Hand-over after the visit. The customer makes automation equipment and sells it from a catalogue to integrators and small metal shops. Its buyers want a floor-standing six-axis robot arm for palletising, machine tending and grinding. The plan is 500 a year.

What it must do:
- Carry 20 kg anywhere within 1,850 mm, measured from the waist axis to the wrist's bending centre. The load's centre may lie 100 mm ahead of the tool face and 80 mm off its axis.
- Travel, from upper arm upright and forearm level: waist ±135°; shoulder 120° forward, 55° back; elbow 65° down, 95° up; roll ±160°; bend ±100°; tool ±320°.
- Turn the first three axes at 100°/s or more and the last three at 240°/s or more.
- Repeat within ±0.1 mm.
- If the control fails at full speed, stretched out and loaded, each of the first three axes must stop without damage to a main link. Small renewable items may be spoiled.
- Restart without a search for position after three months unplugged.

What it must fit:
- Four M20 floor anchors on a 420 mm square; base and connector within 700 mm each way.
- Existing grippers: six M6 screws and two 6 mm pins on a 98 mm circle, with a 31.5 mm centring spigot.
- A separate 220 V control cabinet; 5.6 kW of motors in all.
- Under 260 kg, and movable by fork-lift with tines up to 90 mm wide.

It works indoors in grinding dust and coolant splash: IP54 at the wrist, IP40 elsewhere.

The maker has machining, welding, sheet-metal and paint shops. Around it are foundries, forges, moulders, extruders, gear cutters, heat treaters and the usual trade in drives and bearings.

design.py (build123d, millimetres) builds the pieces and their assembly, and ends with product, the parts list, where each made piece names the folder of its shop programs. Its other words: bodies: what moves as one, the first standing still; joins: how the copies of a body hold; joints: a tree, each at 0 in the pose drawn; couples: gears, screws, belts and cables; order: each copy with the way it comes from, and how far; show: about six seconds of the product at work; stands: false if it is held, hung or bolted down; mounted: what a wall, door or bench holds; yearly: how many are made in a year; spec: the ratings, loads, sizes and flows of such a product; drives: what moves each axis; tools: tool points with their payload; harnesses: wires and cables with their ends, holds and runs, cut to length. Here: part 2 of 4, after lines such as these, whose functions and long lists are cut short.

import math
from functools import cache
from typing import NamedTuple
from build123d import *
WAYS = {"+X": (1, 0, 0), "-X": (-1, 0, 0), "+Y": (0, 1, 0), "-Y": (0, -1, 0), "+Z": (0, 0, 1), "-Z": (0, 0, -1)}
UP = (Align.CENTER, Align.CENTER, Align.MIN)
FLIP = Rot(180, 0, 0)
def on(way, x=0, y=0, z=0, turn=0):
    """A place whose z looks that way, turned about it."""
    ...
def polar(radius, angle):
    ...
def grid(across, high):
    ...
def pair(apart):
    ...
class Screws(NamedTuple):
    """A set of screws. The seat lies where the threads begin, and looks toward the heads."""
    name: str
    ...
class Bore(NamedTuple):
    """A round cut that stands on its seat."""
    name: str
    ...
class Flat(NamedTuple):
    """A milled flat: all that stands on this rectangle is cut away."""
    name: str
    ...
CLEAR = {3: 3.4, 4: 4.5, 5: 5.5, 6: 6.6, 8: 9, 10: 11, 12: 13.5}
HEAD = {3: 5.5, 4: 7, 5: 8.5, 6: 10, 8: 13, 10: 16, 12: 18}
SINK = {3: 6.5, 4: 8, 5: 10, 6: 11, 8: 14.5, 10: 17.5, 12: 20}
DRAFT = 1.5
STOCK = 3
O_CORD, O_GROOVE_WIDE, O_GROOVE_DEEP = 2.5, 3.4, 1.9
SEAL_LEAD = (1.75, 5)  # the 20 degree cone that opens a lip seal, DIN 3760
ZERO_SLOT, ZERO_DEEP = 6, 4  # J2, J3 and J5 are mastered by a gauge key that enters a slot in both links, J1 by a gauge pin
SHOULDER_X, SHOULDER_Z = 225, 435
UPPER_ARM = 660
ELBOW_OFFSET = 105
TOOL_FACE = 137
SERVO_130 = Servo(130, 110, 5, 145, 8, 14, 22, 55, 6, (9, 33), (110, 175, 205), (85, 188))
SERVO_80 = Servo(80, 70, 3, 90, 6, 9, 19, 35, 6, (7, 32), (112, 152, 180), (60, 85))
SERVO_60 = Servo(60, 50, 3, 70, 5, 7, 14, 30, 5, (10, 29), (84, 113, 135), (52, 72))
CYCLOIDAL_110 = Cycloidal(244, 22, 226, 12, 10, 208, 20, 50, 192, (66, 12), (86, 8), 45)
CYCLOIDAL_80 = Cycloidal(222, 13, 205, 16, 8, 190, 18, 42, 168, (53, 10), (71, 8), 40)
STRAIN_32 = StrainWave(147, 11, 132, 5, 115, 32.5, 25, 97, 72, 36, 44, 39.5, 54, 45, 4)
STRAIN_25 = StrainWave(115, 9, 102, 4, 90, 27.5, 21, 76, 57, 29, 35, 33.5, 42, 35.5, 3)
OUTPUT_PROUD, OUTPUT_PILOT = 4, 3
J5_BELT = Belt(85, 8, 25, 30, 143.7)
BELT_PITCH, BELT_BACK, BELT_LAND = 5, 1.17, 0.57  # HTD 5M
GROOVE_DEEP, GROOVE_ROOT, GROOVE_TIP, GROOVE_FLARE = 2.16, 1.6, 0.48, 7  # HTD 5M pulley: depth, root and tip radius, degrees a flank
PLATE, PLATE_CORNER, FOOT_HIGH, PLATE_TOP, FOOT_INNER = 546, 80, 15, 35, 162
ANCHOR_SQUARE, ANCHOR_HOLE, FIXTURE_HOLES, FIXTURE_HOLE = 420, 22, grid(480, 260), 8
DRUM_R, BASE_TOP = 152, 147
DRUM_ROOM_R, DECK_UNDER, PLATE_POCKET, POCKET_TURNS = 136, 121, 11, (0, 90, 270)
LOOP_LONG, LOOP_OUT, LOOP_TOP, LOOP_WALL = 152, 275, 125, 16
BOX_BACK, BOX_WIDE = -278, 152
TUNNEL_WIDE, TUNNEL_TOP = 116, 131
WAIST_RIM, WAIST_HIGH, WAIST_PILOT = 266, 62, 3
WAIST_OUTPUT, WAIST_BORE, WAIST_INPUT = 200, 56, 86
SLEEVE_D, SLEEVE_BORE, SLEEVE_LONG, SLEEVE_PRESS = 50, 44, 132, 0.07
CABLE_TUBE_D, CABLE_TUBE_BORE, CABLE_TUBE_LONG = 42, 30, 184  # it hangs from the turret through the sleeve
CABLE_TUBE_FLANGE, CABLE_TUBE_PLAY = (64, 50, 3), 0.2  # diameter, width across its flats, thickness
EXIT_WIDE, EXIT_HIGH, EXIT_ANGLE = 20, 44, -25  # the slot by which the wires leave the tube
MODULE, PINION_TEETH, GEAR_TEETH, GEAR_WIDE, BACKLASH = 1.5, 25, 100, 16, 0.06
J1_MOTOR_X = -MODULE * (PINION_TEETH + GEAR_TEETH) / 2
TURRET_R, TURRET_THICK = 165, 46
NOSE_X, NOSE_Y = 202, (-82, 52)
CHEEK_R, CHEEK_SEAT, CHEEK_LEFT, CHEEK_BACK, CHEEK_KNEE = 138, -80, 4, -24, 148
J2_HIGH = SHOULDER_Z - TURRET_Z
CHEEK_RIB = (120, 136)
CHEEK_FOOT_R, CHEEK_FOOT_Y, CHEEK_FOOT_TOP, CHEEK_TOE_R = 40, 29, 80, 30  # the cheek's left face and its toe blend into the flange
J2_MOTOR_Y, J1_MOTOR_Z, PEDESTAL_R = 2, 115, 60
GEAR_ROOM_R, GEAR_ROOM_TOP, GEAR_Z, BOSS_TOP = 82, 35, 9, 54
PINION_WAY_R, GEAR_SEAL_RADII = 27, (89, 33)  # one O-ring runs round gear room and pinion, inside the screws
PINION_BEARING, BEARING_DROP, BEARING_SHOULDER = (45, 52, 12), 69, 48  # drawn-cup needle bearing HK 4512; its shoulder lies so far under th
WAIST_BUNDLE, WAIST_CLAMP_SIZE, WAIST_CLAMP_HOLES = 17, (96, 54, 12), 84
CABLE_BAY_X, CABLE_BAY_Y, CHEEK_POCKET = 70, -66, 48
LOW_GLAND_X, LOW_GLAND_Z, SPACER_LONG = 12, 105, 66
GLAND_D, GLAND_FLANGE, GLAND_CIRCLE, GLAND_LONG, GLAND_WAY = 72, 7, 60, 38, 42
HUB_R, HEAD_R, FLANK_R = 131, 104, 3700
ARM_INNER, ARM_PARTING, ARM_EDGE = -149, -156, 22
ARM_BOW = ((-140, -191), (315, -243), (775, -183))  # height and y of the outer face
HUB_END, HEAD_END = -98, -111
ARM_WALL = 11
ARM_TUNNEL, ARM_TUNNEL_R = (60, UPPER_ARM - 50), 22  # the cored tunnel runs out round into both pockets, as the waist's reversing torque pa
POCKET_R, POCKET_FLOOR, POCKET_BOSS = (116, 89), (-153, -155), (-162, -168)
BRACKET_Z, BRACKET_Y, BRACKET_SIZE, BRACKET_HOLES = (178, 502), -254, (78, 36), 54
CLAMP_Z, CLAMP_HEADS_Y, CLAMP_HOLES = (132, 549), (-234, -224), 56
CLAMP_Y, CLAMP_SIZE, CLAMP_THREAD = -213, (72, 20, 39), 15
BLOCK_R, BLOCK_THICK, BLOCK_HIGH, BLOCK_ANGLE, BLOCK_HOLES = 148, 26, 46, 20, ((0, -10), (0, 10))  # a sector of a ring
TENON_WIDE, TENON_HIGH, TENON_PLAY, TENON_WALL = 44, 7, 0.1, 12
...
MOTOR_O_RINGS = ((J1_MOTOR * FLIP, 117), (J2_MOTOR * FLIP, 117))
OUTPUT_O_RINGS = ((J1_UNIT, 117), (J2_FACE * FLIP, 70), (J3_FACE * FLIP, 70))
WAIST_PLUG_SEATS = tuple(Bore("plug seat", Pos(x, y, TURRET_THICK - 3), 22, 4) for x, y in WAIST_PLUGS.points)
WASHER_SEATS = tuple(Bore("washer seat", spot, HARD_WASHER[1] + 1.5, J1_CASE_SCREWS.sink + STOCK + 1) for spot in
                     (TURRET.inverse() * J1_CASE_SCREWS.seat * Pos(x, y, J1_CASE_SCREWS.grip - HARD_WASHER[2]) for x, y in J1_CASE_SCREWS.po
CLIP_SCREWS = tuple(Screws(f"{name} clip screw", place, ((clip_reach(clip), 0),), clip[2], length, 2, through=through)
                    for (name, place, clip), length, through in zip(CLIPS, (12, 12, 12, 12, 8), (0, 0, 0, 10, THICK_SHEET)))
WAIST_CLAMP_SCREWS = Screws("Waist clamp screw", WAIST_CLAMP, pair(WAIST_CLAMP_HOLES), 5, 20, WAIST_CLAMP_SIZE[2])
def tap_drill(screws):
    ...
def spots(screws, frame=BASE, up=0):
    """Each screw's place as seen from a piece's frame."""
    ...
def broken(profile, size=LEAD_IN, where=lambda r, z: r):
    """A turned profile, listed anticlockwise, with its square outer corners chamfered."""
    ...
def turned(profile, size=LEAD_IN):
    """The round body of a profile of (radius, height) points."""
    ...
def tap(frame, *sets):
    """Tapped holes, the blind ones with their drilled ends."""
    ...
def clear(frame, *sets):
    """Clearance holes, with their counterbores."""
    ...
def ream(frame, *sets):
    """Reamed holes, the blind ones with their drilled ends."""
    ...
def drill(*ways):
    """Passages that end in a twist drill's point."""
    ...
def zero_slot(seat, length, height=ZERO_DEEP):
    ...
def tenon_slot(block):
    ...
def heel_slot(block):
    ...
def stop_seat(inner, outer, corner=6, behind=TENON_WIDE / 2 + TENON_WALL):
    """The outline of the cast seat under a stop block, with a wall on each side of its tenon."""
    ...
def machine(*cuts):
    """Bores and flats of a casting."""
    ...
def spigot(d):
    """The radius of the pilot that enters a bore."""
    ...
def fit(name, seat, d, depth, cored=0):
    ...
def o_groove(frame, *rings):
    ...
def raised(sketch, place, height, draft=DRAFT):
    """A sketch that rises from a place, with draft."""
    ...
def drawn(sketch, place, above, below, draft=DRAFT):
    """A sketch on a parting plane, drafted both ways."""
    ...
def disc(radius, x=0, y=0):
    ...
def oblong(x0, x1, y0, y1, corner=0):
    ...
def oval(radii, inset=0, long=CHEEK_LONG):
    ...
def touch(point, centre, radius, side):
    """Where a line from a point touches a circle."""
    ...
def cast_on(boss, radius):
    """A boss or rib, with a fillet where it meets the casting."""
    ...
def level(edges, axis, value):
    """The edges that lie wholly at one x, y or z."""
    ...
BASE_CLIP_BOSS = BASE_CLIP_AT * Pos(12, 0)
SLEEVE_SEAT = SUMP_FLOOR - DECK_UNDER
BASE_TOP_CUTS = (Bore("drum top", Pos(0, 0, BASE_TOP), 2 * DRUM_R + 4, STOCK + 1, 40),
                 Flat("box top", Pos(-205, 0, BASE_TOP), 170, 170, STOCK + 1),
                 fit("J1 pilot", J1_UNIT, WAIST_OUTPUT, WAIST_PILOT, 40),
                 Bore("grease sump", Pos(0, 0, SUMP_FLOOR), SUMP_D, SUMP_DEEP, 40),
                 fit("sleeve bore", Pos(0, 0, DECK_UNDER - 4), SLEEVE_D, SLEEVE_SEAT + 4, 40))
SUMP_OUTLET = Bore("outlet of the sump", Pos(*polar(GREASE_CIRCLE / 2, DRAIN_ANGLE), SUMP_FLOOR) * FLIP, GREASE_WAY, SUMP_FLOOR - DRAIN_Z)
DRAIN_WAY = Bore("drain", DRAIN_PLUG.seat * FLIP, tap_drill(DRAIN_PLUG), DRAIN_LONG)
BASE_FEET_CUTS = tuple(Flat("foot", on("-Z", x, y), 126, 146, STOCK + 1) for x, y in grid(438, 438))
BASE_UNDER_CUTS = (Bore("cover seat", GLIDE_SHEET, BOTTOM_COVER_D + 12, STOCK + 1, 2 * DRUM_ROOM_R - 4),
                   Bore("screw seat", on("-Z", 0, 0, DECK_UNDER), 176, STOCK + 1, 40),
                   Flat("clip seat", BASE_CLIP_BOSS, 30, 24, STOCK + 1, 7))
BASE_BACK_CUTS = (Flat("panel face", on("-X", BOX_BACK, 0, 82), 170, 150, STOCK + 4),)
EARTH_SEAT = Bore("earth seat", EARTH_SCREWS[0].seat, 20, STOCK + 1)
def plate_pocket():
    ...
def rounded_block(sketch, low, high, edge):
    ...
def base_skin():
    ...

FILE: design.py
@cache
def base_room():
    """The drum's hollow, the tunnel to the connector panel and the pockets under the plate"""
    with BuildPart() as room:
        add(rounded_block(disc(DRUM_ROOM_R), 0, DECK_UNDER - STOCK, 10))
        add(raised(oblong(-TUNNEL_WIDE / 2, TUNNEL_WIDE / 2, PLATE_TOP - 2, TUNNEL_TOP, 5), on("+X", BOX_BACK - 10), -BOX_BACK - 100, 0))
        for turn in POCKET_TURNS:
            add(raised(plate_pocket(), on("+Z", 0, 0, FOOT_HIGH - 1, turn), PLATE_POCKET + 1, 10))
        add(raised(disc(SLEEVE_D / 2 - 4), Pos(0, 0, DECK_UNDER - 10), 45, 0))
        with BuildSketch(Plane(BASE_CLIP_BOSS * Pos(0, 0, STOCK))):  # the cable clip's boss hangs from the roof
            RectangleRounded(25, 18, 6)
        extrude(amount=-85, mode=Mode.SUBTRACT)
        add(raised(oblong(-20, 8, -8, 8, 7), EARTH_SEAT.seat * Pos(0, 0, -18), 18 + STOCK, 0), mode=Mode.SUBTRACT)  # earth boss, behind the battery hatch
    return room.part


@cache
def base_loops():
    """The two openings for a fork-lift's tines."""
    with BuildPart() as loops:
        with BuildSketch(Plane.YZ):
            add(oblong(-LOOP_OUT + LOOP_WALL + 3, LOOP_OUT - LOOP_WALL - 3, PLATE_TOP, LOOP_TOP - LOOP_WALL))
            fillet(vertices().group_by(Axis.Y)[-1], 5)
        extrude(amount=LOOP_LONG / 2 + 6, both=True)
        add(raised(disc(DRUM_R), Pos(0, 0, FOOT_HIGH), BASE_TOP), mode=Mode.SUBTRACT)
    return loops.part


def make_base():
    with BuildPart() as base:
        add(base_skin())
        add([base_room(), base_loops()], mode=Mode.SUBTRACT)
        machine(*BASE_TOP_CUTS, *BASE_FEET_CUTS, *BASE_UNDER_CUTS, *BASE_BACK_CUTS, EARTH_SEAT)
        drill(SUMP_OUTLET, DRAIN_WAY)
        with Locations(*grid(ANCHOR_SQUARE, ANCHOR_SQUARE)):
            Hole(ANCHOR_HOLE / 2)
        with Locations(*FIXTURE_HOLES):
            Hole(FIXTURE_HOLE / 2)
        o_groove(BASE, OUTPUT_O_RINGS[0])
        clear(BASE, J1_OUTPUT_SCREWS)
        tap(BASE, BOTTOM_SCREWS, PANEL_SCREWS, BATTERY_HATCH_SCREWS, POST_SCREWS, CLIP_SCREWS[0], EARTH_SCREWS[0], DRAIN_PLUG)
        ream(BASE, POST_DOWELS[0], J1_ZERO[0])
    return base.part


# Turret

def in_turret(place):
    return TURRET.inverse() * place


PINION_CORE = BEARING_SHOULDER - 2 * STOCK
TURRET_UNDER_CUTS = (Flat("lower face", on("-Z", 18), 390, 350, 8),
                     fit("J1 pilot", on("-Z", 0, 0, WAIST_PILOT), WAIST_RIM, WAIST_PILOT, 2 * GEAR_ROOM_R - 6),
                     Bore("seal mouth", on("-Z", 0, 0, GEAR_ROOM_TOP + 2), 84, 3, 44),
                     fit("sleeve seal seat", in_turret(SLEEVE_SEAL_AT), SLEEVE_SEAL[1], 8, 44),
                     Flat("pocket for the stop dog", in_turret(STOP_DOG), DOG_SIZE[0] + TENON_PLAY, DOG_PLATE[0] + TENON_PLAY, DOG_SUNK, 3.5))
TURRET_TOP_CUTS = (Flat("J1 motor face", in_turret(J1_MOTOR * FLIP), 136, 140, 6),
                   fit("J1 motor pilot", in_turret(J1_MOTOR * Pos(0, 0, 6) * FLIP), SERVO_130.pilot, 6, PINION_CORE),
                   Bore("pinion way", in_turret(J1_MOTOR * Pos(0, 0, 36) * FLIP), 70, 30, PINION_CORE),
                   fit("pinion seal seat", in_turret(INPUT_SEALS_AT[0] * Pos(0, 0, 8) * FLIP), INPUT_SEAL[1], 11, PINION_CORE),
                   Bore("way for the pinion bearing", in_turret(PINION_BEARING_AT * Pos(0, 0, PINION_BEARING[2] + 1)), PINION_BEARING[1] + 4, 9, PINION_CORE),
                   fit("pinion bearing seat", in_turret(PINION_BEARING_AT), PINION_BEARING[1], PINION_BEARING[2] + 1, PINION_CORE),
                   Bore("bore of the bearing's shoulder", Pos(J1_MOTOR_X, 0, GEAR_ROOM_TOP - 1), BEARING_SHOULDER, J1_MOTOR_Z - BEARING_DROP - GEAR_ROOM_TOP + 1, PINION_CORE),
                   Flat("waist clamp seat", in_turret(WAIST_CLAMP), WAIST_CLAMP_SIZE[0] + 2, WAIST_CLAMP_SIZE[1] + 1, STOCK + 2),
                   Flat("pocket for the cable tube", in_turret(CABLE_TUBE), CABLE_TUBE_FLANGE[1] + CABLE_TUBE_PLAY, CABLE_TUBE_FLANGE[0] + CABLE_TUBE_PLAY, CABLE_TUBE_FLANGE[2]),
                   Bore("sleeve way", Pos(0, 0, GEAR_ROOM_TOP + 9), SLEEVE_D + 2, BOSS_TOP - GEAR_ROOM_TOP - 9, 44))
TURRET_RIGHT_CUTS = (Bore("J2 reducer face", in_turret(J2_UNIT), 340, STOCK + 1, 176),
                     Bore("spacer seat", in_turret(SPACER), 84, STOCK + 1),
                     fit("J2 pilot", in_turret(SHOULDER_O_RING[0]), CYCLOIDAL_110.body, CYCLOIDAL_110.depth + END_GAP, 176),
                     fit("cable way", in_turret(SPACER * Pos(0, 0, -16)), GLAND_WAY, 16),
                     *(heel_slot(in_turret(block)) for block in BLOCKS[:2]),
                     zero_slot(in_turret(J2_ZERO * Pos(CHEEK_R - 4, 0, -CHEEK_SEAT - ZERO_DEEP)), 20))
TURRET_LEFT_CUTS = (Bore("J2 motor face", in_turret(J2_MOTOR * FLIP), 176, 3),
                    Flat("clip seat", in_turret(TURRET_CLIP_AT * Pos(7, 0)), 40, 22, 3, 7),
                    fit("J2 motor pilot", in_turret(J2_MOTOR * Pos(0, 0, 6) * FLIP), SERVO_130.pilot, 6),
                    fit("input seal seat", in_turret(INPUT_SEALS_AT[1] * Pos(0, 0, 8) * FLIP), INPUT_SEAL[1], 16),
                    Bore("input way", in_turret(J2_MOTOR * Pos(0, 0, 28) * FLIP), 52, 6),
                    *(Flat("back of stop seat", in_turret(block * Pos(-BLOCK_R, 0) * Rot(0, 0, turn) * Pos(CHEEK_R + 17, 0, -SEAT_THICK) * FLIP), 34, 60, 57)
                      for block, turns in zip(BLOCKS, ((-18, -7.5, 7.5), (-7.5, 7.5))) for turn in turns))


def cheek_outline():
    centre, toe, knee = (SHOULDER_X, J2_HIGH), (NOSE_X - 3, TURRET_THICK - 4), (CHEEK_BACK, CHEEK_KNEE)
    front, back = touch(toe, centre, CHEEK_R, 1), touch(knee, centre, CHEEK_R, -1)
    with BuildSketch() as cheek:
        with BuildLine():
            Polyline(back, knee, (CHEEK_BACK, 20), (toe[0], 20))
            FilletPolyline((toe[0], 20), toe, front, radius=CHEEK_TOE_R)
            ThreePointArc(front, (SHOULDER_X, J2_HIGH + CHEEK_R), back)
        make_face()
    return cheek.sketch


@cache
def turret_skin():
    parting, half = on("-Y"), SERVO_130.frame / 2
    with BuildSketch() as plan:
        Circle(TURRET_R)
        Polygon((100, NOSE_Y[0]), (NOSE_X - 2, NOSE_Y[0]), (NOSE_X, 0), (NOSE_X - 2, NOSE_Y[1]), (100, NOSE_Y[1]), align=None)
        fillet([v for v in plan.vertices() if v.X > 100 and abs(v.Y) > 1], 10)
    with BuildSketch() as recess:
        Polygon((90, 56), (178, 56), (250, 110), (90, 180), align=None)
        add(disc(CHEEK_R + 2, SHOULDER_X, J2_HIGH), mode=Mode.SUBTRACT)
        add(oblong(*CHEEK_RIB, 0, J2_HIGH), mode=Mode.SUBTRACT)
        fillet(recess.vertices().group_by(Axis.Y)[0], 4)
    with BuildPart() as cheek:
        add(drawn(cheek_outline(), parting, -CHEEK_SEAT - 1, CHEEK_FOOT_Y))
        add(raised(oblong(CHEEK_LEFT, 200, CHEEK_FOOT_TOP - CHEEK_FOOT_R, 500, CHEEK_FOOT_R), on("+X", -100), 500, 0), mode=Mode.SUBTRACT)
        fillet([e for e in cheek.edges(Select.NEW) + level(cheek.edges(), "Y", CHEEK_SEAT + 1) if e.center().Z > TURRET_THICK], 3)
    with BuildPart() as skin:
        for outline, low, high in ((plan.sketch, -5.5, TURRET_THICK), (disc(52), 20, BOSS_TOP + STOCK),
                                   (oblong(J1_MOTOR_X - half, J1_MOTOR_X + half, -half, half, 9), J1_MOTOR_Z - 22, J1_MOTOR_Z + 4)):
            add(raised(outline, Pos(0, 0, -10), 140, 0) & drawn(oblong(-220, 220, low, high), parting, 170, 170, 1.1))
        cast_on(raised(disc(PEDESTAL_R, J1_MOTOR_X), Pos(0, 0, 20), J1_MOTOR_Z - 30, 0), 3)
        add(cheek.part)
        add(raised(disc(CHEEK_R - 10, SHOULDER_X, J2_HIGH), parting, STOCK - CHEEK_SEAT))  # pads under reducer, spacer and stops
        add(raised(disc(GLAND_D / 2 + 2, LOW_GLAND_X, LOW_GLAND_Z), parting, STOCK - CHEEK_SEAT))
        for block, behind in zip(BLOCKS, SEAT_BEHIND):
            add(raised(stop_seat(30, 15, behind=behind), in_turret(block * Pos(0, 0, CHEEK_SEAT)), STOCK - CHEEK_SEAT))
        add(raised(disc(91), in_turret(J2_UNIT * Pos(0, 0, STOCK + 1) * FLIP), 60, 2), mode=Mode.SUBTRACT)  # grease room
        add(raised(recess.sketch, Location(), 66, 2).mirror(Plane.XY).moved(on("-Y", 0, CHEEK_SEAT)), mode=Mode.SUBTRACT)
    return skin.part


@cache
def turret_room():
    """The gear room with the ways for pinion and sleeve, the bay where the cables part and the pockets round the J2 motor"""
    with BuildPart() as room:
        with Locations(on("-Y", SHOULDER_X, CHEEK_LEFT, J2_HIGH)), PolarLocations(110, 7, -90, 280):
            add(rounded_block(oblong(-15, 15, -29, 29, 9), -1, CHEEK_POCKET, 4))
        add(rounded_block(disc(GEAR_ROOM_R), -10, GEAR_ROOM_TOP, 4))
        add(raised(disc(PINION_WAY_R, J1_MOTOR_X), Pos(0, 0, -10), GEAR_ROOM_TOP + 10, 0))
        add(raised(disc(PINION_CORE / 2, J1_MOTOR_X), Pos(0, 0, -10), J1_MOTOR_Z + 20, 0))
        add(raised(disc(SLEEVE_D / 2 - 1), Pos(0, 0, 20), BOSS_TOP - 12, 0))
        add(raised(oblong(CHEEK_BACK - 4, CABLE_BAY_X, BOSS_TOP + STOCK + 1, 300, 3), on("-Y", 0, CHEEK_FOOT_Y), CHEEK_FOOT_Y - CABLE_BAY_Y, 0))
    return room.part


def gear_seal_line(grow=0):
    return oval(GEAR_SEAL_RADII, -grow, -J1_MOTOR_X)


def make_turret():
    with BuildPart() as turret:
        add(turret_skin())
        add(turret_room(), mode=Mode.SUBTRACT)
        machine(*TURRET_UNDER_CUTS, *TURRET_TOP_CUTS, *TURRET_RIGHT_CUTS, *TURRET_LEFT_CUTS)
        add(raised(gear_seal_line(O_GROOVE_WIDE / 2) - gear_seal_line(-O_GROOVE_WIDE / 2), in_turret(WAIST_O_RING[0] * FLIP), O_GROOVE_DEEP, 0), mode=Mode.SUBTRACT)
        o_groove(TURRET, SHOULDER_O_RING, *MOTOR_O_RINGS)
        tap(TURRET, DOG_SCREWS, J1_MOTOR_SCREWS, J2_CASE_SCREWS, J2_MOTOR_SCREWS, *BLOCK_SCREWS[:2], *HEEL_SCREWS, CLIP_SCREWS[1], WAIST_PLUGS, CHEEK_PLUG, WAIST_CLAMP_SCREWS)
        machine(*WAIST_PLUG_SEATS, *WASHER_SEATS)
        ream(TURRET, J1_ZERO[1])
        clear(TURRET, J1_CASE_SCREWS, SPACER_SCREWS)
    return turret.part


# Upper arm

def in_arm(place):
    return ARM.inverse() * place


ARM_INNER_CUTS = (Bore("hub end", on("+Y", 0, HUB_END), 2 * LUG_R[0], LUG_Y[1] - HUB_END + 2 * STOCK, 200),
                  Bore("J2 rim recess", on("+Y", 0, -114), 248, 16, 200),
                  Bore("J2 body recess", on("+Y", 0, -125), 212, 12, 180),
                  Bore("J2 floor", on("+Y", 0, -125), 190, 3),
                  fit("J2 pilot", in_arm(J2_FACE * FLIP), CYCLOIDAL_110.output, 5),
                  zero_slot(in_arm(J2_ZERO * Pos(HUB_R - 4, 0, ZERO_DEEP - HUB_END) * FLIP), 18))
HEAD_INNER_CUTS = (Bore("head end", on("+Y", 0, HEAD_END, UPPER_ARM), 216, STOCK + 1, 176),
                   Bore("J3 body recess", on("+Y", 0, -125, UPPER_ARM), 193, 15, 160),
                   Bore("J3 floor", on("+Y", 0, -125, UPPER_ARM), 166, 3),
                   fit("J3 pilot", in_arm(J3_FACE * FLIP), CYCLOIDAL_80.output, 5),
                   Flat("stop seat", in_arm(BLOCKS[2]), 38, 78, STOCK + 1), tenon_slot(in_arm(BLOCKS[2])),
                   zero_slot(in_arm(J3_ZERO * Pos(HEAD_R - 4, 0, ZERO_DEEP - HEAD_END) * FLIP), 18))
ARM_OUTER_CUTS = (*(Flat("bracket seat", in_arm(place), 96, 54, STOCK + 1) for place in BRACKETS),
                  *(Bore("plug seat", in_arm(plug.seat), 36, 9) for plug in ARM_PLUGS))
CLUSTER_CUTS = tuple(Flat("screw seat", in_arm(place), *size, 4, CLUSTER_CORNER) for places, size in zip(CLUSTER_PLATES, CLUSTER_SEATS) for place in places)
LUG_SIDE = Flat("side of the stop lug", on("-Y", 0, LUG_Y[0], 0, LUG_BACK_ANGLE + 8) * Pos(HUB_R + 21, 0), 41, 76, LUG_Y[0] - ARM_PARTING + 6, 7)


def arm_outline(inset=0):
    """Two round ends, joined by hollow flanks."""
    a, b = FLANK_R + HUB_R, FLANK_R + HEAD_R
    waist = (a * a - b * b + UPPER_ARM ** 2) / (2 * UPPER_ARM)
    out = math.sqrt(a * a - waist * waist)
    hub, head = HUB_R - inset, HEAD_R - inset
    low, high = (out * hub / a, waist * hub / a), (out * head / b, UPPER_ARM + (waist - UPPER_ARM) * head / b)
    middle = out - FLANK_R - inset
    with BuildSketch() as outline:
        with BuildLine():
            ThreePointArc((-low[0], low[1]), (0, -hub), low)
            ThreePointArc(low, (middle, waist), high)
            ThreePointArc(high, (0, UPPER_ARM + head), (-high[0], high[1]))
            ThreePointArc((-high[0], high[1]), (-middle, waist), (-low[0], low[1]))
        make_face()
    return outline.sketch


def arm_side(inset):
    """The side view of all that lies behind the arm's bowed outer face."""
    bow = [(y + inset, z) for z, y in ARM_BOW]
    with BuildSketch() as side:
        with BuildLine():
            ThreePointArc(*bow)
            Polyline(bow[2], (0, bow[2][1]), (0, bow[0][1]), bow[0])
        make_face()
    return side.sketch


def bowed(body, inset, edge):
    """A body trimmed by the arm's bowed outer face, its edge rounded."""
    with BuildPart() as slab:
        with BuildSketch(Plane.YZ):
            add(arm_side(inset))
        extrude(amount=HUB_R + 10, both=True)
        add(body, mode=Mode.INTERSECT)
        fillet(slab.faces().sort_by(Axis.Y)[0].edges(), edge)
    return slab.part


def bow_tie(grow=0):
    long, high = BRACKET_SIZE[0] / 2 + grow, BRACKET_SIZE[1] / 2 + grow
    with BuildSketch() as tie:
        Polygon((long, -high), (long, high), (20, high), (0, high - 12), (-20, high), (-long, high), (-long, -high), (-20, -high), (0, 12 - high), (20, -high), align=None)
        fillet(tie.vertices(), 8)
    return tie.sketch


def stop_lug():
    """It rises from the parting; half way along its working length the back flank and the face of its pad are radial."""
    lean = (sum(LUG_Y) / 2 - ARM_PARTING) * math.tan(math.radians(DRAFT))
    with BuildSketch() as sector:
        Circle(LUG_R[1] + lean)
        Circle(HUB_R - 5, mode=Mode.SUBTRACT)
        add(oblong(0, 200, -200, lean).moved(LUG_FRONT), mode=Mode.INTERSECT)
        add(oblong(0, 200, -lean, 200).moved(Rot(0, 0, LUG_BACK_ANGLE)), mode=Mode.INTERSECT)
        fillet(sector.vertices().sort_by_distance((0, 0, 0))[2:], 4)
    return drawn(sector.sketch, on("-Y", 0, ARM_PARTING), 5, LUG_Y[1] - ARM_PARTING)


@cache
def arm_skin():
    parting = on("-Y", 0, ARM_PARTING)
    with BuildPart() as skin:
        add(bowed(drawn(arm_outline(), parting, 100, ARM_INNER - ARM_PARTING), 0, ARM_EDGE))
        fillet(level(skin.edges(), "Y", ARM_INNER), 5)
        for z, r, end, hollow in ((0, HUB_R, HUB_END, 102), (UPPER_ARM, HEAD_R, HEAD_END, 91)):
            cast_on(raised(disc(r - 0.6), on("+Y", 0, ARM_PARTING, z), end + STOCK - ARM_PARTING, 1.1), 5)
            add(raised(disc(hollow), on("-Y", 0, end + STOCK + 1, z), end + STOCK + 124, 3), mode=Mode.SUBTRACT)
            add(rounded_block(disc(20, 0, z), 120, 137, 3).moved(on("-Y")), mode=Mode.SUBTRACT)  # grease well
        for z in BRACKET_Z:
            cast_on(raised(bow_tie(2), on("-Y", 0, -225, z), -225 - BRACKET_Y + STOCK), 3)
        add(stop_lug())
        cast_on(raised(stop_seat(15, 15), in_arm(BLOCKS[2] * Pos(0, 0, -6)), 6 + STOCK), 3)
        cast_on(drawn(oblong(-12, 12, UPPER_ARM + 96, UPPER_ARM + 112, 3), parting, 7, 14), 3)  # lug over the zero slot
    return skin.part


def arm_pocket(k):
    """An open pocket round the output screws: three ribs meet at a boss."""
    floor, boss = (-130 - y for y in (POCKET_FLOOR[k], POCKET_BOSS[k]))
    with BuildPart() as pocket:
        with Locations((0, 0, floor)):
            Cone(POCKET_R[k] - 2, POCKET_R[k] + 1, 110, align=UP)
        fillet(level(pocket.edges(), "Z", floor), 4)
        Cylinder(26, boss, align=UP, mode=Mode.SUBTRACT)
        with PolarLocations(70, 3, 60):
            Box(110, 8, floor + 7, align=UP, mode=Mode.SUBTRACT)
    return pocket.part.moved(in_arm((J2_FACE, J3_FACE)[k]))

@cache
def arm_room():
    with BuildSketch(Plane.YZ) as side:
        add(arm_side(ARM_WALL - 0.2))
        add(oblong(-300, ARM_INNER - ARM_WALL, *ARM_TUNNEL), mode=Mode.INTERSECT)
        fillet(side.vertices(), ARM_TUNNEL_R)
    with BuildPart() as room:
        add(bowed(raised(arm_outline(ARM_WALL), on("-Y", 0, ARM_INNER), 100, 0), ARM_WALL, ARM_EDGE - ARM_WALL))  # the conduit's tunnel
        extrude(side.sketch, HUB_R, both=True, mode=Mode.INTERSECT)
        for z in CLAMP_Z:
            add(raised(oblong(-40, 40, z - 11, z + 11, 5), on("-Y", 0, CLAMP_Y), 30, 0), mode=Mode.SUBTRACT)
        add(raised(oblong(-14, 14, -24, 24, 8), in_arm(BLOCKS[2] * Pos(0, 0, -26)), 20, 0), mode=Mode.SUBTRACT)
        add([arm_pocket(0), arm_pocket(1)])
    return room.part


def make_upper_arm():
    with BuildPart() as arm:
        add(arm_skin())
        add(arm_room(), mode=Mode.SUBTRACT)
        machine(*ARM_INNER_CUTS, *HEAD_INNER_CUTS, *ARM_OUTER_CUTS, *CLUSTER_CUTS, LUG_SIDE)
        o_groove(ARM, *OUTPUT_O_RINGS[1:])
        clear(ARM, J2_INNER_SCREWS, J2_OUTER_SCREWS, J3_INNER_SCREWS, J3_OUTER_SCREWS, *CLAMP_SCREWS)
        tap(ARM, *BRACKET_SCREWS, *ARM_PLUGS, BLOCK_SCREWS[2], PAD_SCREWS[6])
    return arm.part


# Elbow housing

def in_elbow(place):
    return ELBOW.inverse() * place


ELBOW_RIGHT_CUTS = (Bore("J3 rim recess", in_elbow(J3_UNIT), CYCLOIDAL_80.rim + 1, 12, 160),
                    fit("J3 pilot", in_elbow(ELBOW_O_RING[0]), CYCLOIDAL_80.body, CYCLOIDAL_80.depth + END_GAP, 156),
                    Flat("zero mark seat", in_elbow(ZERO_MARKS[0] * Pos(-8, 0)), 46, 42, STOCK + 1, 7),
                    Flat("stop seat", in_elbow(BLOCKS[3] * Pos(-18, 0)), 76, 78, STOCK + 1), tenon_slot(in_elbow(BLOCKS[3])),
                    zero_slot(in_elbow(J3_ZERO * Pos(ELBOW_R, 0, ELBOW_HALF - ZERO_DEEP)), 26, ZERO_DEEP + 2),
                    Bore("gland face", in_elbow(GLANDS[1]), 86, STOCK + 1),
                    fit("cable way", in_elbow(GLANDS[1] * Pos(0, 0, -20)), GLAND_WAY, 20))
ELBOW_LEFT_CUTS = (Flat("cover face", on("+Y", 32, ELBOW_LEFT, 50), 330, 370, STOCK),
                   Flat("J3 motor face", on("+Y", 6, ELBOW_FLOOR), 116, 100, STOCK + 1),
                   Flat("earth seat", in_elbow(EARTH_SCREWS[1].seat), 56, 30, STOCK + 1),
                   Flat("bracket seat", on("+Y", 111, ELBOW_FLOOR, 155), 84, 58, STOCK + 1),
                   Flat("clip seat", in_elbow(ELBOW_CLIP_AT * Pos(7, 0)), 44, 28, STOCK + 1),
                   fit("J3 motor pilot", in_elbow(J3_MOTOR * Pos(0, 0, 4) * FLIP), SERVO_80.pilot, 4),
                   fit("input seal seat", in_elbow(ELBOW_SEAL_AT * Pos(0, 0, 7) * FLIP), ELBOW_SEAL[1], 12),
                   Bore("input way", in_elbow(J3_MOTOR * Pos(0, 0, 23) * FLIP), 48, 7))
ELBOW_FRONT_CUTS = (Bore("J4 face", in_elbow(J4_UNIT), 204, 7, 104),
                    fit("J4 pilot", in_elbow(J4_UNIT * Pos(0, 0, -33)), STRAIN_32.body, 33, 104))
ELBOW_BACK_CUTS = (Flat("rear cover face", in_elbow(HATCH * Pos(0, 9)), 216, 126, 6),)
ELBOW_THREADS = Screws("Blanking screw", ELBOW * on("-Y", 0, -ELBOW_HALF), ((91, 113), (114, 113), (1, 161), (17, 145)), 5, 6, 0, standard="ISO4026")  # shut the threads for a valve
DRESS_X = (75, 129)


def elbow_outline(inset=0, top=ELBOW_TOP, back=ELBOW_BACK - 5):
    r, x = ELBOW_R - inset, back + inset
    lean = touch((ELBOW_FRONT, ELBOW_CHIN), (0, 0), ELBOW_R, -1)
    front = ELBOW_FRONT - inset
    chin = (front, (r * ELBOW_R - lean[0] * front) / lean[1])
    belly, neck = (lean[0] * r / ELBOW_R, lean[1] * r / ELBOW_R), (x, math.sqrt(r * r - x * x))
    with BuildSketch() as outline:
        with BuildLine():
            Polyline(belly, chin, (front, top), (x, top), neck)
            ThreePointArc(neck, (-r, 0), belly)
        make_face()
        fillet([v for v in outline.vertices() if v.Y > ELBOW_R / 2 and (inset or v.X < 0 < top - v.Y)], 10)
        fillet(outline.vertices().sort_by_distance((*chin, 0))[0], 25)
    return outline.sketch


@cache
def elbow_skin():
    parting = on("-Y")
    with BuildSketch() as lug:
        Circle(ELBOW_LUG_R[1])
        Circle(ELBOW_LUG_R[0], mode=Mode.SUBTRACT)
        Polygon((0, 0), *(polar(200, angle) for angle in ELBOW_LUG_ANGLES), align=None, mode=Mode.INTERSECT)
        fillet(lug.vertices(), 3)
    with BuildPart() as skin:
        add(raised(elbow_outline(), parting, ELBOW_HALF))
        fillet(ShapeList(level(skin.edges(), "Y", -ELBOW_HALF)).sort_by(Axis.Z)[-1], ELBOW_CROWN)
        fillet([e for e in level(skin.edges(), "Y", -ELBOW_HALF) if e.center().Z < ELBOW_TOP - ELBOW_CROWN - 5], 6)
        mirror(about=Plane.XZ)
        with Locations(in_elbow(J4_UNIT)):
            add(turned([(0, -25), (J4_BOSS_R - 3, -25), (J4_BOSS_R, -18), (J4_BOSS_R, STOCK), (0, STOCK + 3)], 0))
        with Locations(on("+X", ELBOW_FRONT, 0, BLISTER_Z)):  # blister over the J4 boss
            add(turned([(0, -6), (BLISTER_R + 4, -6), (BLISTER_R, BLISTER_HIGH - 4), (BLISTER_R - 3, BLISTER_HIGH - 1), (0, BLISTER_HIGH)], 0))
        cast_on(raised(lug.sketch, on("-Y", 0, 5 - ELBOW_HALF), 5 - ELBOW_HALF - ELBOW_LUG_Y), 5)
        cast_on(raised(disc(GLAND_D / 2 + 4), in_elbow(GLANDS[1] * Pos(0, 0, -25)), 25 + STOCK), 5)
        add(raised(oblong(ELBOW_FRONT - 12, J4_SEAT - 2, ELBOW_OFFSET - 14, ELBOW_OFFSET + 14, 4), parting, 99))  # lug for the zero mark
        add(raised(stop_seat(52, 14, 12), in_elbow(BLOCKS[3] * Pos(0, 0, -ELBOW_HALF - 1)), ELBOW_HALF + 1 + STOCK))  # ear for the rear stop
        for x in DRESS_X:  # bosses for a dress pack
            cast_on(drawn(oblong(x - 9, x + 9, ELBOW_TOP - 8, ELBOW_TOP + 7, 3), parting, 58, 58), 3)
        add(raised(disc(83), on("+Y", 0, -ELBOW_HALF - 1), 40, 2), mode=Mode.SUBTRACT)  # grease room
    return skin.part


@cache
def elbow_room():
    """The hollow for both motors, open to the left, the rear and the front"""
    with BuildPart() as room:
        add(raised(elbow_outline(ELBOW_WALL + 1, ELBOW_TOP - ELBOW_WALL - 2, ELBOW_BACK + 4), on("-Y", 0, ELBOW_LEFT - 15), ELBOW_LEFT - 15 + ELBOW_HALF - ELBOW_WALL, 0))
        add(raised(oblong(ELBOW_WALL - ELBOW_HALF, ELBOW_HALF - ELBOW_WALL, -200, ELBOW_TOP - ELBOW_WALL - 1, ELBOW_CROWN - ELBOW_WALL), on("+X", -150), 400, 0), mode=Mode.INTERSECT)
        add(raised(elbow_outline(ELBOW_RIM, SIDE_COVER_TOP - 20, ELBOW_BACK), on("-Y", 0, ELBOW_HALF + 1), 30, 0))
        add(raised(oblong(-HATCH_SIZE[0] / 2, HATCH_SIZE[0] / 2, -HATCH_SIZE[1] / 2, HATCH_SIZE[1] / 2, 8), in_elbow(HATCH * Pos(0, 0, -25)), 32, 0))
        add(raised(disc(STRAIN_32.body / 2 - STOCK), in_elbow(J4_UNIT * Pos(0, 0, -36)), 43, 0))
        wall, side = on("-Y", 0, ELBOW_FLOOR + STOCK), ELBOW_WALL - ELBOW_HALF
        with BuildSketch() as drum:  # drum round the J3 reducer
            Polygon((0, J3_DRUM_TOP), (J3_DRUM_R[0], J3_DRUM_TOP), (J3_DRUM_R[1], side), (ELBOW_FRONT, side), (ELBOW_FRONT, -ELBOW_HALF), (0, -ELBOW_HALF), align=None)
            fillet(drum.vertices().sort_by_distance((J3_DRUM_R[1], side))[0], J3_DRUM_FILLET)
        revolve(axis=Axis.Y, mode=Mode.SUBTRACT)
        add(raised(disc(92), on("-Y", 0, -42), 30, 0), mode=Mode.SUBTRACT)
        add(raised(oblong(-46, 62, -46, 46, 10), wall, 20, 0), mode=Mode.SUBTRACT)
        add(raised(oblong(12, 56, 30, 64, 8), wall, 20, 0), mode=Mode.SUBTRACT)  # earth boss
        add(raised(oblong(74, 148, 130, 182, 8), wall, 19, 0), mode=Mode.SUBTRACT)  # shelf for the J4 bracket, on a rib
        add(raised(oblong(132, 146, 120, 170, 5), on("-Y", 0, ELBOW_FLOOR - 3), 55, 0), mode=Mode.SUBTRACT)
        add(raised(oblong(-10, 24, -9, 9, 6), in_elbow(ELBOW_CLIP_AT * Pos(0, 0, -76)), 76 + STOCK, 0), mode=Mode.SUBTRACT)
    return room.part


def make_elbow_housing():
    with BuildPart() as housing:
        add(elbow_skin())
        add(elbow_room(), mode=Mode.SUBTRACT)
        machine(*ELBOW_RIGHT_CUTS, *ELBOW_LEFT_CUTS, *ELBOW_FRONT_CUTS, *ELBOW_BACK_CUTS)
        o_groove(ELBOW, ELBOW_O_RING)
        tap(ELBOW, J3_CASE_SCREWS, GLAND_SCREWS[1], MARK_SCREWS[0], ELBOW_THREADS, BLOCK_SCREWS[3], J3_MOTOR_SCREWS, J4_BRACKET_SCREWS,
            SIDE_SCREWS, CAP_SCREWS[0], CLIP_SCREWS[2], ELBOW_PLUG, J4_CASE_SCREWS, HATCH_SCREWS, EARTH_SCREWS[1])
        ream(ELBOW, GUIDE_DOWELS)
    return housing.part


CAP_CUTS = (Bore("joint face", on("-Z"), 2 * CAP_R + 20, STOCK, 2 * CAP_R - 40),)
CAP_FLOOR = CAP_HIGH - CAP_WALL


@cache
def cap_skin():
    half = HOOD_WIDE / 2
    with BuildPart() as skin:
        add(drawn(disc(CAP_R), Pos(0, 0, CAP_FLOOR), CAP_WALL, CAP_FLOOR + 2))
        fillet(level(skin.edges(), "Z", CAP_HIGH), 3)
        cast_on(rounded_block(oblong(-half, half, -half, half, 16), CAP_FLOOR, HOOD_HIGH, 8), 3)
        add(rounded_block(disc(CAP_R - 7), -3, CAP_FLOOR - 0.2, 3), mode=Mode.SUBTRACT)
        with Locations(*[(x, y, -2) for x, y in CAP_HOLES]):
            Cone(6.6, 7.3, CAP_FLOOR + 2, align=UP)
    return skin.part


def cap_room():
    """The hood's hollow for the J3 motor's tail"""
    half = HOOD_WIDE / 2 - CAP_WALL
    return rounded_block(oblong(-half, half, -half, half, 11), CAP_FLOOR - 3, HOOD_HIGH - CAP_WALL, 3)


def make_j3_motor_cap():
    with BuildPart() as cap:
        add(cap_skin())
        add(cap_room(), mode=Mode.SUBTRACT)
        machine(*CAP_CUTS)
        clear(MOTOR_CAP, *CAP_SCREWS)
    return cap.part


# Forearm tube, along z from its rear face

TUBE_BOSS_Z, TUBE_BOSS_R = 192, 73
TUBE_THREADS = Screws("Dress thread", TUBE * on("+Y", 0, TUBE_BOSS_R + 0.5, TUBE_BOSS_Z, 90), pair(20), 5, 6, 0)
SCALLOPS = tuple(Bore("scallop", spot, d, 42) for screws, d in zip((TUBE_SCREWS, FORK_SCREWS), SCALLOP_D) for spot in spots(screws, TUBE, screws.grip + 2))


def head_seats(way):
    """The seats for screw heads that are milled from one side of the tube."""
    side = Vector(WAYS[way])
    return [Flat("screw seat", Plane(spot.position - side * (HEAD[screws.d] + 1) / 2, (0, 0, 1), side).location, 8, HEAD[screws.d] + 8, 23, 3.5)
            for screws in (TUBE_SCREWS, FORK_SCREWS) for spot in spots(screws, TUBE, screws.grip + 4) if spot.position.dot(side) > 0.8 * math.hypot(*screws.points[0])]


@cache
def tube_skin():
    neck = TUBE_LONG - TUBE_FLANGE - 2
    with BuildPart() as skin:
        with BuildSketch(Plane.XZ) as half:
            Polygon((0, -SPIGOT - 5), (RING_PILOT / 2 + 3, -SPIGOT - 2), (TUBE_ROOT_R, -2), (TUBE_ROOT_R, 38), (TUBE_WIDE_R, 64), (TUBE_NECK_R, neck - 10),
                    (COLLAR_R, neck + 2), (COLLAR_R, TUBE_LONG + 2), (TUBE_PILOT / 2 + 3, TUBE_LONG + SPIGOT + 2), (0, TUBE_LONG + SPIGOT + 4), align=None)
            fillet([v for v in half.vertices() if 30 < v.Y < neck], 24)
        revolve(axis=Axis.Z)
        cast_on(drawn(oblong(50, TUBE_BOSS_R + 0.3, TUBE_BOSS_Z - 20, TUBE_BOSS_Z + 20, 4), on("+X"), 10, 10), 5)
    return skin.part


@cache
def tube_room():
    wide, narrow = TUBE_WIDE_R - TUBE_WALL - 4, TUBE_NECK_R - TUBE_WALL
    return turned([(0, -12), (wide - 2, -12), (wide, 110), (narrow, TUBE_LONG - 25), (narrow - 1, TUBE_LONG + 12), (0, TUBE_LONG + 12)], 0)


def make_forearm_tube():
    rear, front = spigot(RING_PILOT), spigot(TUBE_PILOT)
    with BuildPart() as tube:
        add(tube_skin())
        add(tube_room(), mode=Mode.SUBTRACT)
        add(turned([(0, -SPIGOT), (rear, -SPIGOT), (rear, 0), (100, 0), (100, TUBE_LONG), (front, TUBE_LONG), (front, TUBE_LONG + SPIGOT), (0, TUBE_LONG + SPIGOT)]), mode=Mode.INTERSECT)
        machine(*SCALLOPS, *(seat for way in ("+X", "-X", "+Y", "-Y") for seat in head_seats(way)))
        clear(TUBE, TUBE_SCREWS, FORK_SCREWS)
        tap(TUBE, TUBE_THREADS)
        ream(TUBE, TUBE_DOWEL[1], FORK_DOWEL[0])
    return tube.part


# Fork

def in_wrist(place):
    return WRIST.inverse() * place


FORK_RIGHT_CUTS = (Flat("right cover face", on("-Y", -100, RIGHT_FACE), 380, 170, 6),
                   Bore("trunnion seat", in_wrist(TRUNNION), 104, 3, 72),
                   fit("trunnion bore", in_wrist(TRUNNION * Pos(0, 0, -8)), TRUNNION_D, 8, 72),
                   Flat("clip seat", in_wrist(FORK_CLIP_AT * Pos(6, 0)), 38, 24, STOCK + 1, 7))
FORK_LEFT_CUTS = (Flat("left cover face", on("+Y", -100, LEFT_FACE), 380, 170, 6),
                  Bore("J5 reducer seat", on("+Y", 0, J5_SEAT), STRAIN_25.rim + 1.5, 8, 82),
                  fit("J5 pilot", on("+Y", 0, LEFT_INNER - STOCK), STRAIN_25.body, J5_SEAT - LEFT_INNER + STOCK, 82),
                  Flat("motor plate seat", in_wrist(J5_PLATE), 86, 99, STOCK + 1, 7))
FORK_BACK_CUTS = (Bore("rear face", on("-X", FORK_BACK), 2 * COLLAR_R + 8, 6, 82),
                  fit("forearm pilot", on("-X", FORK_BACK + SPIGOT + 1), TUBE_PILOT, SPIGOT + 1, 82))
FORK_ZERO = zero_slot(on("-Z", 0, LEFT_INNER + 7, -J5_ZERO_R, 90), 26, 6)
CHEEK_THREAD = Screws("Cheek thread", WRIST * Rot(0, 16, 0) * on("+X", LEFT_OVAL[0], 118), ((0, 0),), 6, 4, 0)  # for a dress pack's tie


def lofted(rows):
    with BuildPart() as body:
        for x, y0, y1, half in rows:
            with BuildSketch(Plane.YZ.offset(x)):
                with Locations(((y0 + y1) / 2, 0)):
                    SlotOverall(y1 - y0, 2 * half)
        loft()
    return body.part


@cache
def fork_skin():
    with BuildSketch() as plan:
        add(oblong(FORK_BACK - 4, 100, RIGHT_FACE - 4, LEFT_FACE + 4))
        add(oblong(CROTCH, 140, RIGHT_INNER, LEFT_INNER, 14), mode=Mode.SUBTRACT)
    with BuildPart() as left:
        add(raised(oval(LEFT_OVAL), on("+Y", 0, LEFT_INNER - 2), 70, 0))
        fillet(level(left.edges(), "Y", LEFT_INNER - 2), 9)
        add(drawn(oblong(FORK_BACK, 100, LEFT_INNER - 1, 200), BASE, 80, 80), mode=Mode.INTERSECT)
    with BuildPart() as right:
        add(raised(oval(RIGHT_OVAL), on("-Y", 0, RIGHT_INNER + 1), 32, 0))
        fillet(level(right.edges(), "Y", RIGHT_INNER + 1), 18)
        add(drawn(oblong(FORK_BACK, 100, -200, RIGHT_INNER + 0.7), BASE, 80, 80, 1.1), mode=Mode.INTERSECT)
    with BuildPart() as skin:
        add(lofted(ROOT_ROWS))
        with Locations(on("+X", FORK_BACK)):
            cast_on(turned([(0, -6), (COLLAR_R, -6), (COLLAR_R, 22), (COLLAR_R - 3, 26), (COLLAR_R - 14, 34), (0, 34)], 0), 5)
        add(right.part)
        add(left.part)
        add(drawn(plan.sketch, Location(), 80, 80, 1.1), mode=Mode.INTERSECT)
    return skin.part


@cache
def fork_room():
    """The hollow root, the cable pocket on the right and the belt pocket on the left"""
    motor = -J5_BELT.centres
    with BuildPart() as room:
        add(raised(oval(LEFT_OVAL, OVAL_RIM), on("+Y", 0, LEFT_FLOOR), LEFT_FACE + 5 - LEFT_FLOOR, 0))
        add(raised(oblong(motor - 32, motor + 32, -70, 70), on("+Y", 0, LEFT_FLOOR), J5_MOTOR_Y + STOCK - LEFT_FLOOR, 0), mode=Mode.SUBTRACT)  # ledges for the motor plate
        add(raised(oblong(motor - 46, motor + 34, -33, 33, 4), on("+Y", 0, 30), 100, 0))
        add(lofted(ROOT_ROOM_ROWS))
        add(raised(oval(RIGHT_OVAL, OVAL_RIM), on("-Y", 0, RIGHT_FLOOR), RIGHT_FLOOR - RIGHT_FACE + 5, 0))
        add(raised(disc(42), on("+X", FORK_BACK - 5), 30, 0))
        add(raised(disc(TRUNNION_D / 2 - STOCK), on("-Y", 0, RIGHT_INNER + 1), 15, 0))
        add(raised(disc(STRAIN_25.body / 2 - STOCK), on("+Y", 0, LEFT_INNER - 1), 15, 0))
        add(raised(oblong(*HAND_HOLE, -HAND_HOLE_WIDE / 2, HAND_HOLE_WIDE / 2, 30), on("-Y", 0, -45), 35, 0))
        add(raised(oblong(HAND_HOLE[1] - 2, CROTCH, -56, 56), on("+Y", 0, RIGHT_FLOOR), CLIP_SCREWS[3].through, 0), mode=Mode.SUBTRACT)  # floor under the cable loop
        add(raised(oblong(-9, 21, -9, 9, 6), in_wrist(FORK_CLIP_AT), STOCK, 0), mode=Mode.SUBTRACT)
        with Locations(TIE_BAR[:2]):  # a rung between two posts takes the cable tie
            Cylinder(TIE_BAR[2] / 2 - 1, 24, rotation=(0, 90, 0), mode=Mode.SUBTRACT)
            with Locations(*pair(24)):
                Cylinder(TIE_BAR[2] / 2, 120, mode=Mode.SUBTRACT)
    return room.part


def make_fork():
    with BuildPart() as fork:
        add(fork_skin())
        add(fork_room(), mode=Mode.SUBTRACT)
        machine(*FORK_RIGHT_CUTS, *FORK_LEFT_CUTS, *FORK_BACK_CUTS, FORK_ZERO)
        tap(WRIST, FORK_SCREWS, J5_CASE_SCREWS, J5_PLATE_SCREWS, TRUNNION_SCREWS, RIGHT_COVER_SCREWS, LEFT_COVER_SCREWS, CLIP_SCREWS[3], CHEEK_THREAD)
        ream(WRIST, FORK_DOWEL[1])
    return fork.part


COVER_CUTS = (Flat("joint face", on("-Z", -100), 380, 170, STOCK),)
PULLEY_RELIEFS = tuple(Bore("relief over the pulley", on("-Z", x, 0, PULLEY_RELIEF), 58, STOCK) for x in (0, -J5_BELT.centres))


def cover_skin(radii):
    with BuildPart() as skin:
        add(drawn(oval(radii), Pos(0, 0, COVER_DISH), COVER_THICK - COVER_DISH, COVER_DISH + 2))
        fillet(level(skin.edges(), "Z", COVER_THICK), 3.5)
        add(rounded_block(oval(radii, OVAL_RIM + 1), -3, COVER_DISH - 0.2, 3), mode=Mode.SUBTRACT)
    return skin.part


def wrist_cover(radii, place, screws, *reliefs):
    with BuildPart() as cover:
        add(cover_skin(radii))
        machine(*COVER_CUTS, *reliefs)
        clear(place, screws)
    return cover.part


def make_right_cover():
    return wrist_cover(RIGHT_OVAL, RIGHT_COVER, RIGHT_COVER_SCREWS)


def make_left_cover():
    return wrist_cover(LEFT_OVAL, LEFT_COVER, LEFT_COVER_SCREWS, *PULLEY_RELIEFS)


# Wrist body

WRIST_RIGHT_CUTS = (Bore("right face", on("-Y", 0, WRIST_RIGHT), 2 * WRIST_R + 8, 6, 64),
                    fit("bearing seat", on("-Y", 0, WRIST_RIGHT + BEARING_SIZE[2]), BEARING_SIZE[1] + BEARING_BOND, BEARING_SIZE[2], 64),
                    Bore("shoulder", on("-Y", 0, TIE_FOOT_Y), WRIST_BORE, 12, 20))
WRIST_LEFT_CUTS = (Bore("left face", on("+Y", 0, WRIST_LEFT), 2 * WRIST_R + 8, 6, 64),
                   fit("ring pilot", on("+Y", 0, WRIST_LEFT - SPIGOT - 1), WRIST_BORE, SPIGOT + 1, 64),
                   zero_slot(on("+Y", 0, WRIST_LEFT - 17, -J5_ZERO_R - 6, 90), 12, 17))
WRIST_FRONT_CUTS = (Bore("front face", on("+X", WRIST_FRONT), 2 * WRIST_NOSE_R + 16, 6, 86),
                    fit("mount seat", on("+X", MOUNT_SEAT), STRAIN_25.rim, WRIST_FRONT - MOUNT_SEAT, 86))
WRIST_MARK_SEAT = Flat("zero mark seat", in_wrist(ZERO_MARKS[2]), 34, 36, STOCK + 1)


def barrel(inset, front):
    r, back = WRIST_NOSE_R - inset, WRIST_BACK + inset
    with BuildPart() as body:
        with BuildSketch() as half:
            Polygon((back, 0), (front, 0), (front, r), (back + 3, r), align=None)
            fillet(half.vertices().sort_by_distance((back, r, 0))[0], 24 - inset)
        revolve(axis=Axis.X)
    return body.part


@cache
def wrist_skin():
    flange = WRIST_LEFT - WRIST_FLANGE
    with BuildPart() as skin:
        with Locations(on("+Y")):
            add(turned([(0, -80), (WRIST_BOSS_R - 4, -80), (WRIST_BOSS_R, flange - 6), (WRIST_R, flange), (WRIST_R, 80), (0, 80)], 0))
        cast_on(barrel(0, 100), 3)
        add(raised(oblong(-9, 9, -12, 12, 3), WRIST_MARK_SEAT.seat * Pos(0, 0, -8), 8 + STOCK - 1))
        add(drawn(oblong(-90, WRIST_FRONT + 4, WRIST_RIGHT - 4, WRIST_LEFT + 4), Location(), 78, 78), mode=Mode.INTERSECT)
    return skin.part


@cache
def wrist_room():
    """The hollow for the J6 motor"""
    with BuildPart() as room:
        add(barrel(WRIST_WALL, 40))
        add(raised(disc(WRIST_BORE / 2 - STOCK), on("+Y", 0, WRIST_RIGHT - 5), WRIST_LEFT - WRIST_RIGHT + 10, 0))
        add(raised(disc(45), on("+X", 20), WRIST_FRONT - 15, 0))
        for x, y in TIE_SCREWS.points:  # lugs for the tie bracket, between which the J5 output screws pass
            add(raised(oblong(x - 4, x + 4, y - 4, y + 25, 3.5), in_wrist(TIE_BRACKET * Pos(0, 0, -TIE_SCREWS.through)), TIE_SCREWS.through + STOCK, 0), mode=Mode.SUBTRACT)
    return room.part


def make_wrist_body():
    with BuildPart() as wrist:
        add(wrist_skin())
        add(wrist_room(), mode=Mode.SUBTRACT)
        machine(*WRIST_RIGHT_CUTS, *WRIST_LEFT_CUTS, *WRIST_FRONT_CUTS, WRIST_MARK_SEAT)
        tap(WRIST, J5_RING_SCREWS, J6_CASE_SCREWS, TIE_SCREWS, WRIST_MARK_SCREWS)
    return wrist.part



def stepped(outside, inside):
    """A profile from the outer and the inner steps, each listed from below as start, radius, end, radius, end ..."""
    walls = [[(r, z) for k, r in enumerate(steps[1::2]) for z in steps[2 * k:2 * k + 3:2]] for steps in (outside, inside)]
    return walls[0] + walls[1][::-1]


def seal_lead(profile, r, z):
    """The profile with a cone in place of the corner that passes through a lip seal."""
    k = profile.index((r, z))
    return [*profile[:k], (r, z - SEAL_LEAD[1]), (r - SEAL_LEAD[0], z), *profile[k + 1:]]

J1_SLEEVE_PROFILE = [(28, -4), (28, 0), ((SLEEVE_D + SLEEVE_PRESS) / 2, 0), ((SLEEVE_D + SLEEVE_PRESS) / 2, SLEEVE_SEAT), (spigot(SLEEVE_D), SLEEVE_SEAT + 2),
                     (spigot(SLEEVE_D), SLEEVE_LONG - 3), (SLEEVE_D / 2 - 1, SLEEVE_LONG),
                     (SLEEVE_BORE / 2, SLEEVE_LONG), (SLEEVE_BORE / 2, -4)]
CABLE_TUBE_PROFILE = stepped((-CABLE_TUBE_LONG, CABLE_TUBE_D / 2, 0, CABLE_TUBE_FLANGE[0] / 2, CABLE_TUBE_FLANGE[2]), (-CABLE_TUBE_LONG, CABLE_TUBE_BORE / 2, CABLE_TUBE_FLANGE[2]))
CABLE_TUBE_FLATS = tuple(Flat("flat", on("+Z", side * (CABLE_TUBE_FLANGE[1] / 2 + 12), 0, -1, 90), CABLE_TUBE_FLANGE[0], 24, CABLE_TUBE_FLANGE[2] + 1) for side in (1, -1))
CABLE_EXIT = Flat("exit slot", Rot(0, 0, EXIT_ANGLE) * on("-Z", CABLE_TUBE_BORE / 2, 0, EXIT_HIGH - CABLE_TUBE_LONG), 26, EXIT_WIDE, EXIT_HIGH, 6.5)
GEAR_PROFILE = stepped((0, MODULE * (GEAR_TEETH + 2) / 2, GEAR_WIDE), (0, WAIST_INPUT / 2, 2, SLEEVE_D / 2 + 1, GEAR_WIDE))
PINION_START, PINION_SLEEVE, PINION_FACE, PINION_END = 7, BEARING_DROP + SEAL_LEAD[1], 89, 108  # from the motor's flange
PINION_NECK, PINION_SINK = 16, 7
KEY_SLOT = Flat("key slot", on("+Y", 0, 8, 17), SERVO_130.key, 34, 15, 2.5)
PINION_PROFILE = stepped((PINION_START, INPUT_SEAL[0] / 2, PINION_SLEEVE, PINION_NECK, PINION_FACE, MODULE * (PINION_TEETH + 2) / 2, PINION_END),
                         (PINION_START, SERVO_130.shaft / 2, SERVO_130.shaft_long, CLEAR[6] / 2, PINION_END - PINION_SINK, SINK[6] / 2, PINION_END))
PINION_PROFILE = broken(seal_lead(PINION_PROFILE, INPUT_SEAL[0] / 2, PINION_SLEEVE), where=lambda r, z: z in (PINION_START, PINION_END) and r > SINK[6] / 2)
SPACER_PROFILE = stepped((0, GLAND_D / 2, SPACER_LONG), (0, GLAND_WAY / 2, SPACER_LONG))
RING_REAR = RING_GAP - STRAIN_32.face
RING_FRONT = RING_REAR + RING_LONG
J4_RING_PROFILE = stepped((RING_REAR, RING_D / 2, RING_FRONT),
                          (RING_REAR, STRAIN_32.rim / 2 + 1, -OUTPUT_PILOT, STRAIN_32.output / 2, 0, STRAIN_32.shaft / 2 + 1, 2, LINER_D / 2,
                           RING_WEB, RING_PILOT / 2 - 3, RING_FRONT - SPIGOT - 1, RING_PILOT / 2, RING_FRONT))
MARK_SEAT = Bore("zero mark seat", J4_RING.inverse() * ZERO_MARKS[1], 24, 1)
J4_SLEEVE_PROFILE = stepped((-LINER_LONG, LINER_D / 2 - 0.1, 0, 31, 4), (-LINER_LONG, LINER_BORE / 2, 4))
J5_OUTPUT = J5_SEAT + STRAIN_25.flange - STRAIN_25.face - WRIST_LEFT
J5_RING_PROFILE = stepped((-SPIGOT, spigot(WRIST_BORE), 0, J5_RING_D / 2, J5_RING_THICK, STRAIN_25.body / 2 - 2, J5_OUTPUT + OUTPUT_PILOT),  # the boss runs inside the cheek's machined bore
                          (-SPIGOT, 34, J5_OUTPUT - J5_OUTPUT_SCREWS.grip, STRAIN_25.shaft / 2 + 1.5, J5_OUTPUT, STRAIN_25.output / 2, J5_OUTPUT + OUTPUT_PILOT))
RING_ZERO = zero_slot(on("+Z", 0, J5_ZERO_R + 6, -0.5, 90), 12, J5_RING_THICK + 0.5)
JOURNAL = TRUNNION_SEAT - WRIST_RIGHT
TRUNNION_PROFILE = stepped((JOURNAL - BEARING_SIZE[2], spigot(BEARING_SIZE[0]), JOURNAL + BEARING_FLOAT, 33, TRUNNION_SEAT - RIGHT_INNER, (TRUNNION_D - TRUNNION_PLAY) / 2, 0, 50, 4),
                           (JOURNAL - BEARING_SIZE[2], 26, 4))
MOUNT_FRONT = J6_SEAT - MOUNT_SEAT
J6_MOUNT_PROFILE = stepped((J6_MOTOR_X - MOUNT_SEAT, 43, 0, spigot(STRAIN_25.rim), MOUNT_FRONT),
                           (J6_MOTOR_X - MOUNT_SEAT, SERVO_60.pilot / 2, 3, STRAIN_25.body / 2, MOUNT_FRONT))
HUB_LONG = 18
J6_HUB_PROFILE = stepped((-4, STRAIN_25.hub / 2 + 1, 0, spigot(STRAIN_25.bore), HUB_LONG), (-4, SERVO_60.shaft / 2, HUB_LONG))
KEYWAY_TOP = SERVO_60.shaft / 2 + 2.3  # DIN 6885
FLANGE_PROFILE = stepped((FLANGE_THICK - FLANGE_LONG, FLANGE_D / 2, FLANGE_THICK - 2.5),
                         (FLANGE_THICK - FLANGE_LONG, STRAIN_25.rim / 2 + 0.75, -OUTPUT_PILOT, STRAIN_25.output / 2, 0, STRAIN_25.shaft / 2 + 1.5, 2,
                          tap_drill(FLANGE_PLUG) / 2, FLANGE_THICK - FLANGE_RECESS[1], FLANGE_RECESS[0] / 2, FLANGE_THICK))
FLANGE_PROFILE.insert(2, (FLANGE_D / 2 - 2.5, FLANGE_THICK))
PLUG_SEAT = Bore("plug seat", FLANGE.inverse() * FLANGE_PLUG.seat, *PLUG_SINK)
FLANGE_TICK = Flat("zero tick", FLANGE.inverse() * WRIST * Pos(TOOL_FACE - FLANGE_LONG + 6, 0, FLANGE_D / 2 - 0.4), 10, 0.8, 0.5, 0.39)


def pulley_radius(teeth):
    return round(teeth * BELT_PITCH / math.tau - BELT_LAND, 2)


def pulley_profile(belt, unit, screws):
    r = pulley_radius(belt.driven)
    return stepped((-2.5, r + 3, 1, r, screws.grip), (-2.5, unit.hub / 2, 0, unit.bore / 2, screws.grip))


def groove_side(teeth):
    """One side of a groove that opens along x: its bottom, and the ends of its root arc, its flank and its tip arc."""
    rim = pulley_radius(teeth)
    along, across = Vector(polar(1, GROOVE_FLARE)), Vector(polar(1, GROOVE_FLARE + 90))
    foot = Vector(rim - GROOVE_DEEP + GROOVE_ROOT, 0) + across * GROOVE_ROOT
    aside = foot.dot(across) + GROOVE_TIP
    tip_centre = across * aside + along * math.sqrt((rim - GROOVE_TIP) ** 2 - aside ** 2)
    return [(rim - GROOVE_DEEP, 0), *((point.X, point.Y) for point in (foot, tip_centre - across * GROOVE_TIP, tip_centre.normalized() * rim))]


def belt_grooves(teeth):
    bottom, foot, shoulder, mouth = groove_side(teeth)
    outside = pulley_radius(teeth) + 1
    with BuildSketch() as groove:
        with BuildLine():
            Line(foot, shoulder)
            RadiusArc(shoulder, mouth, -GROOVE_TIP)
            Polyline(mouth, (outside, mouth[1]), (outside, 0))
            mirror(about=Plane.XZ)
            ThreePointArc(foot, bottom, (foot[0], -foot[1]))
        make_face()
    with BuildSketch() as grooves:
        with PolarLocations(0, teeth):
            add(groove.sketch)
    return grooves.sketch


def involute(teeth, turn=0):
    """A spur gear's outline: 20 degrees, with the middle of a tooth at the angle turn."""
    r, pressure = MODULE * teeth / 2, math.radians(20)
    base, root, tip = r * math.cos(pressure), r - 1.25 * MODULE, r + MODULE + 0.05

    def half(radius):
        slope = math.acos(min(base / radius, 1))
        return math.degrees((math.pi * MODULE / 2 - BACKLASH) / (2 * r) + math.tan(pressure) - pressure - math.tan(slope) + slope)

    with BuildSketch() as gear:
        with BuildLine():
            for k in range(teeth):
                middle = turn + 360 * k / teeth
                rise, fall = ([polar(radius, middle + side * half(radius)) for radius in (root, r, tip)] for side in (-1, 1))
                add([Edge.make_three_point_arc(*rise), Edge.make_line(rise[2], fall[2]), Edge.make_three_point_arc(*fall[::-1]),
                     Edge.make_line(fall[0], polar(root, middle + 360 / teeth - half(root)))])
        make_face()
    return gear.sketch


def make_j1_sleeve():
    return turned(J1_SLEEVE_PROFILE)


def make_j1_cable_tube():
    """It turns with the turret, so that the wires pass the fixed steel sleeve without rubbing, and carries the coil arm"""
    with BuildPart() as tube:
        add(turned(CABLE_TUBE_PROFILE))
        machine(*CABLE_TUBE_FLATS, CABLE_EXIT)
        tap(CABLE_TUBE, COIL_ARM_SCREWS)
    return tube.part
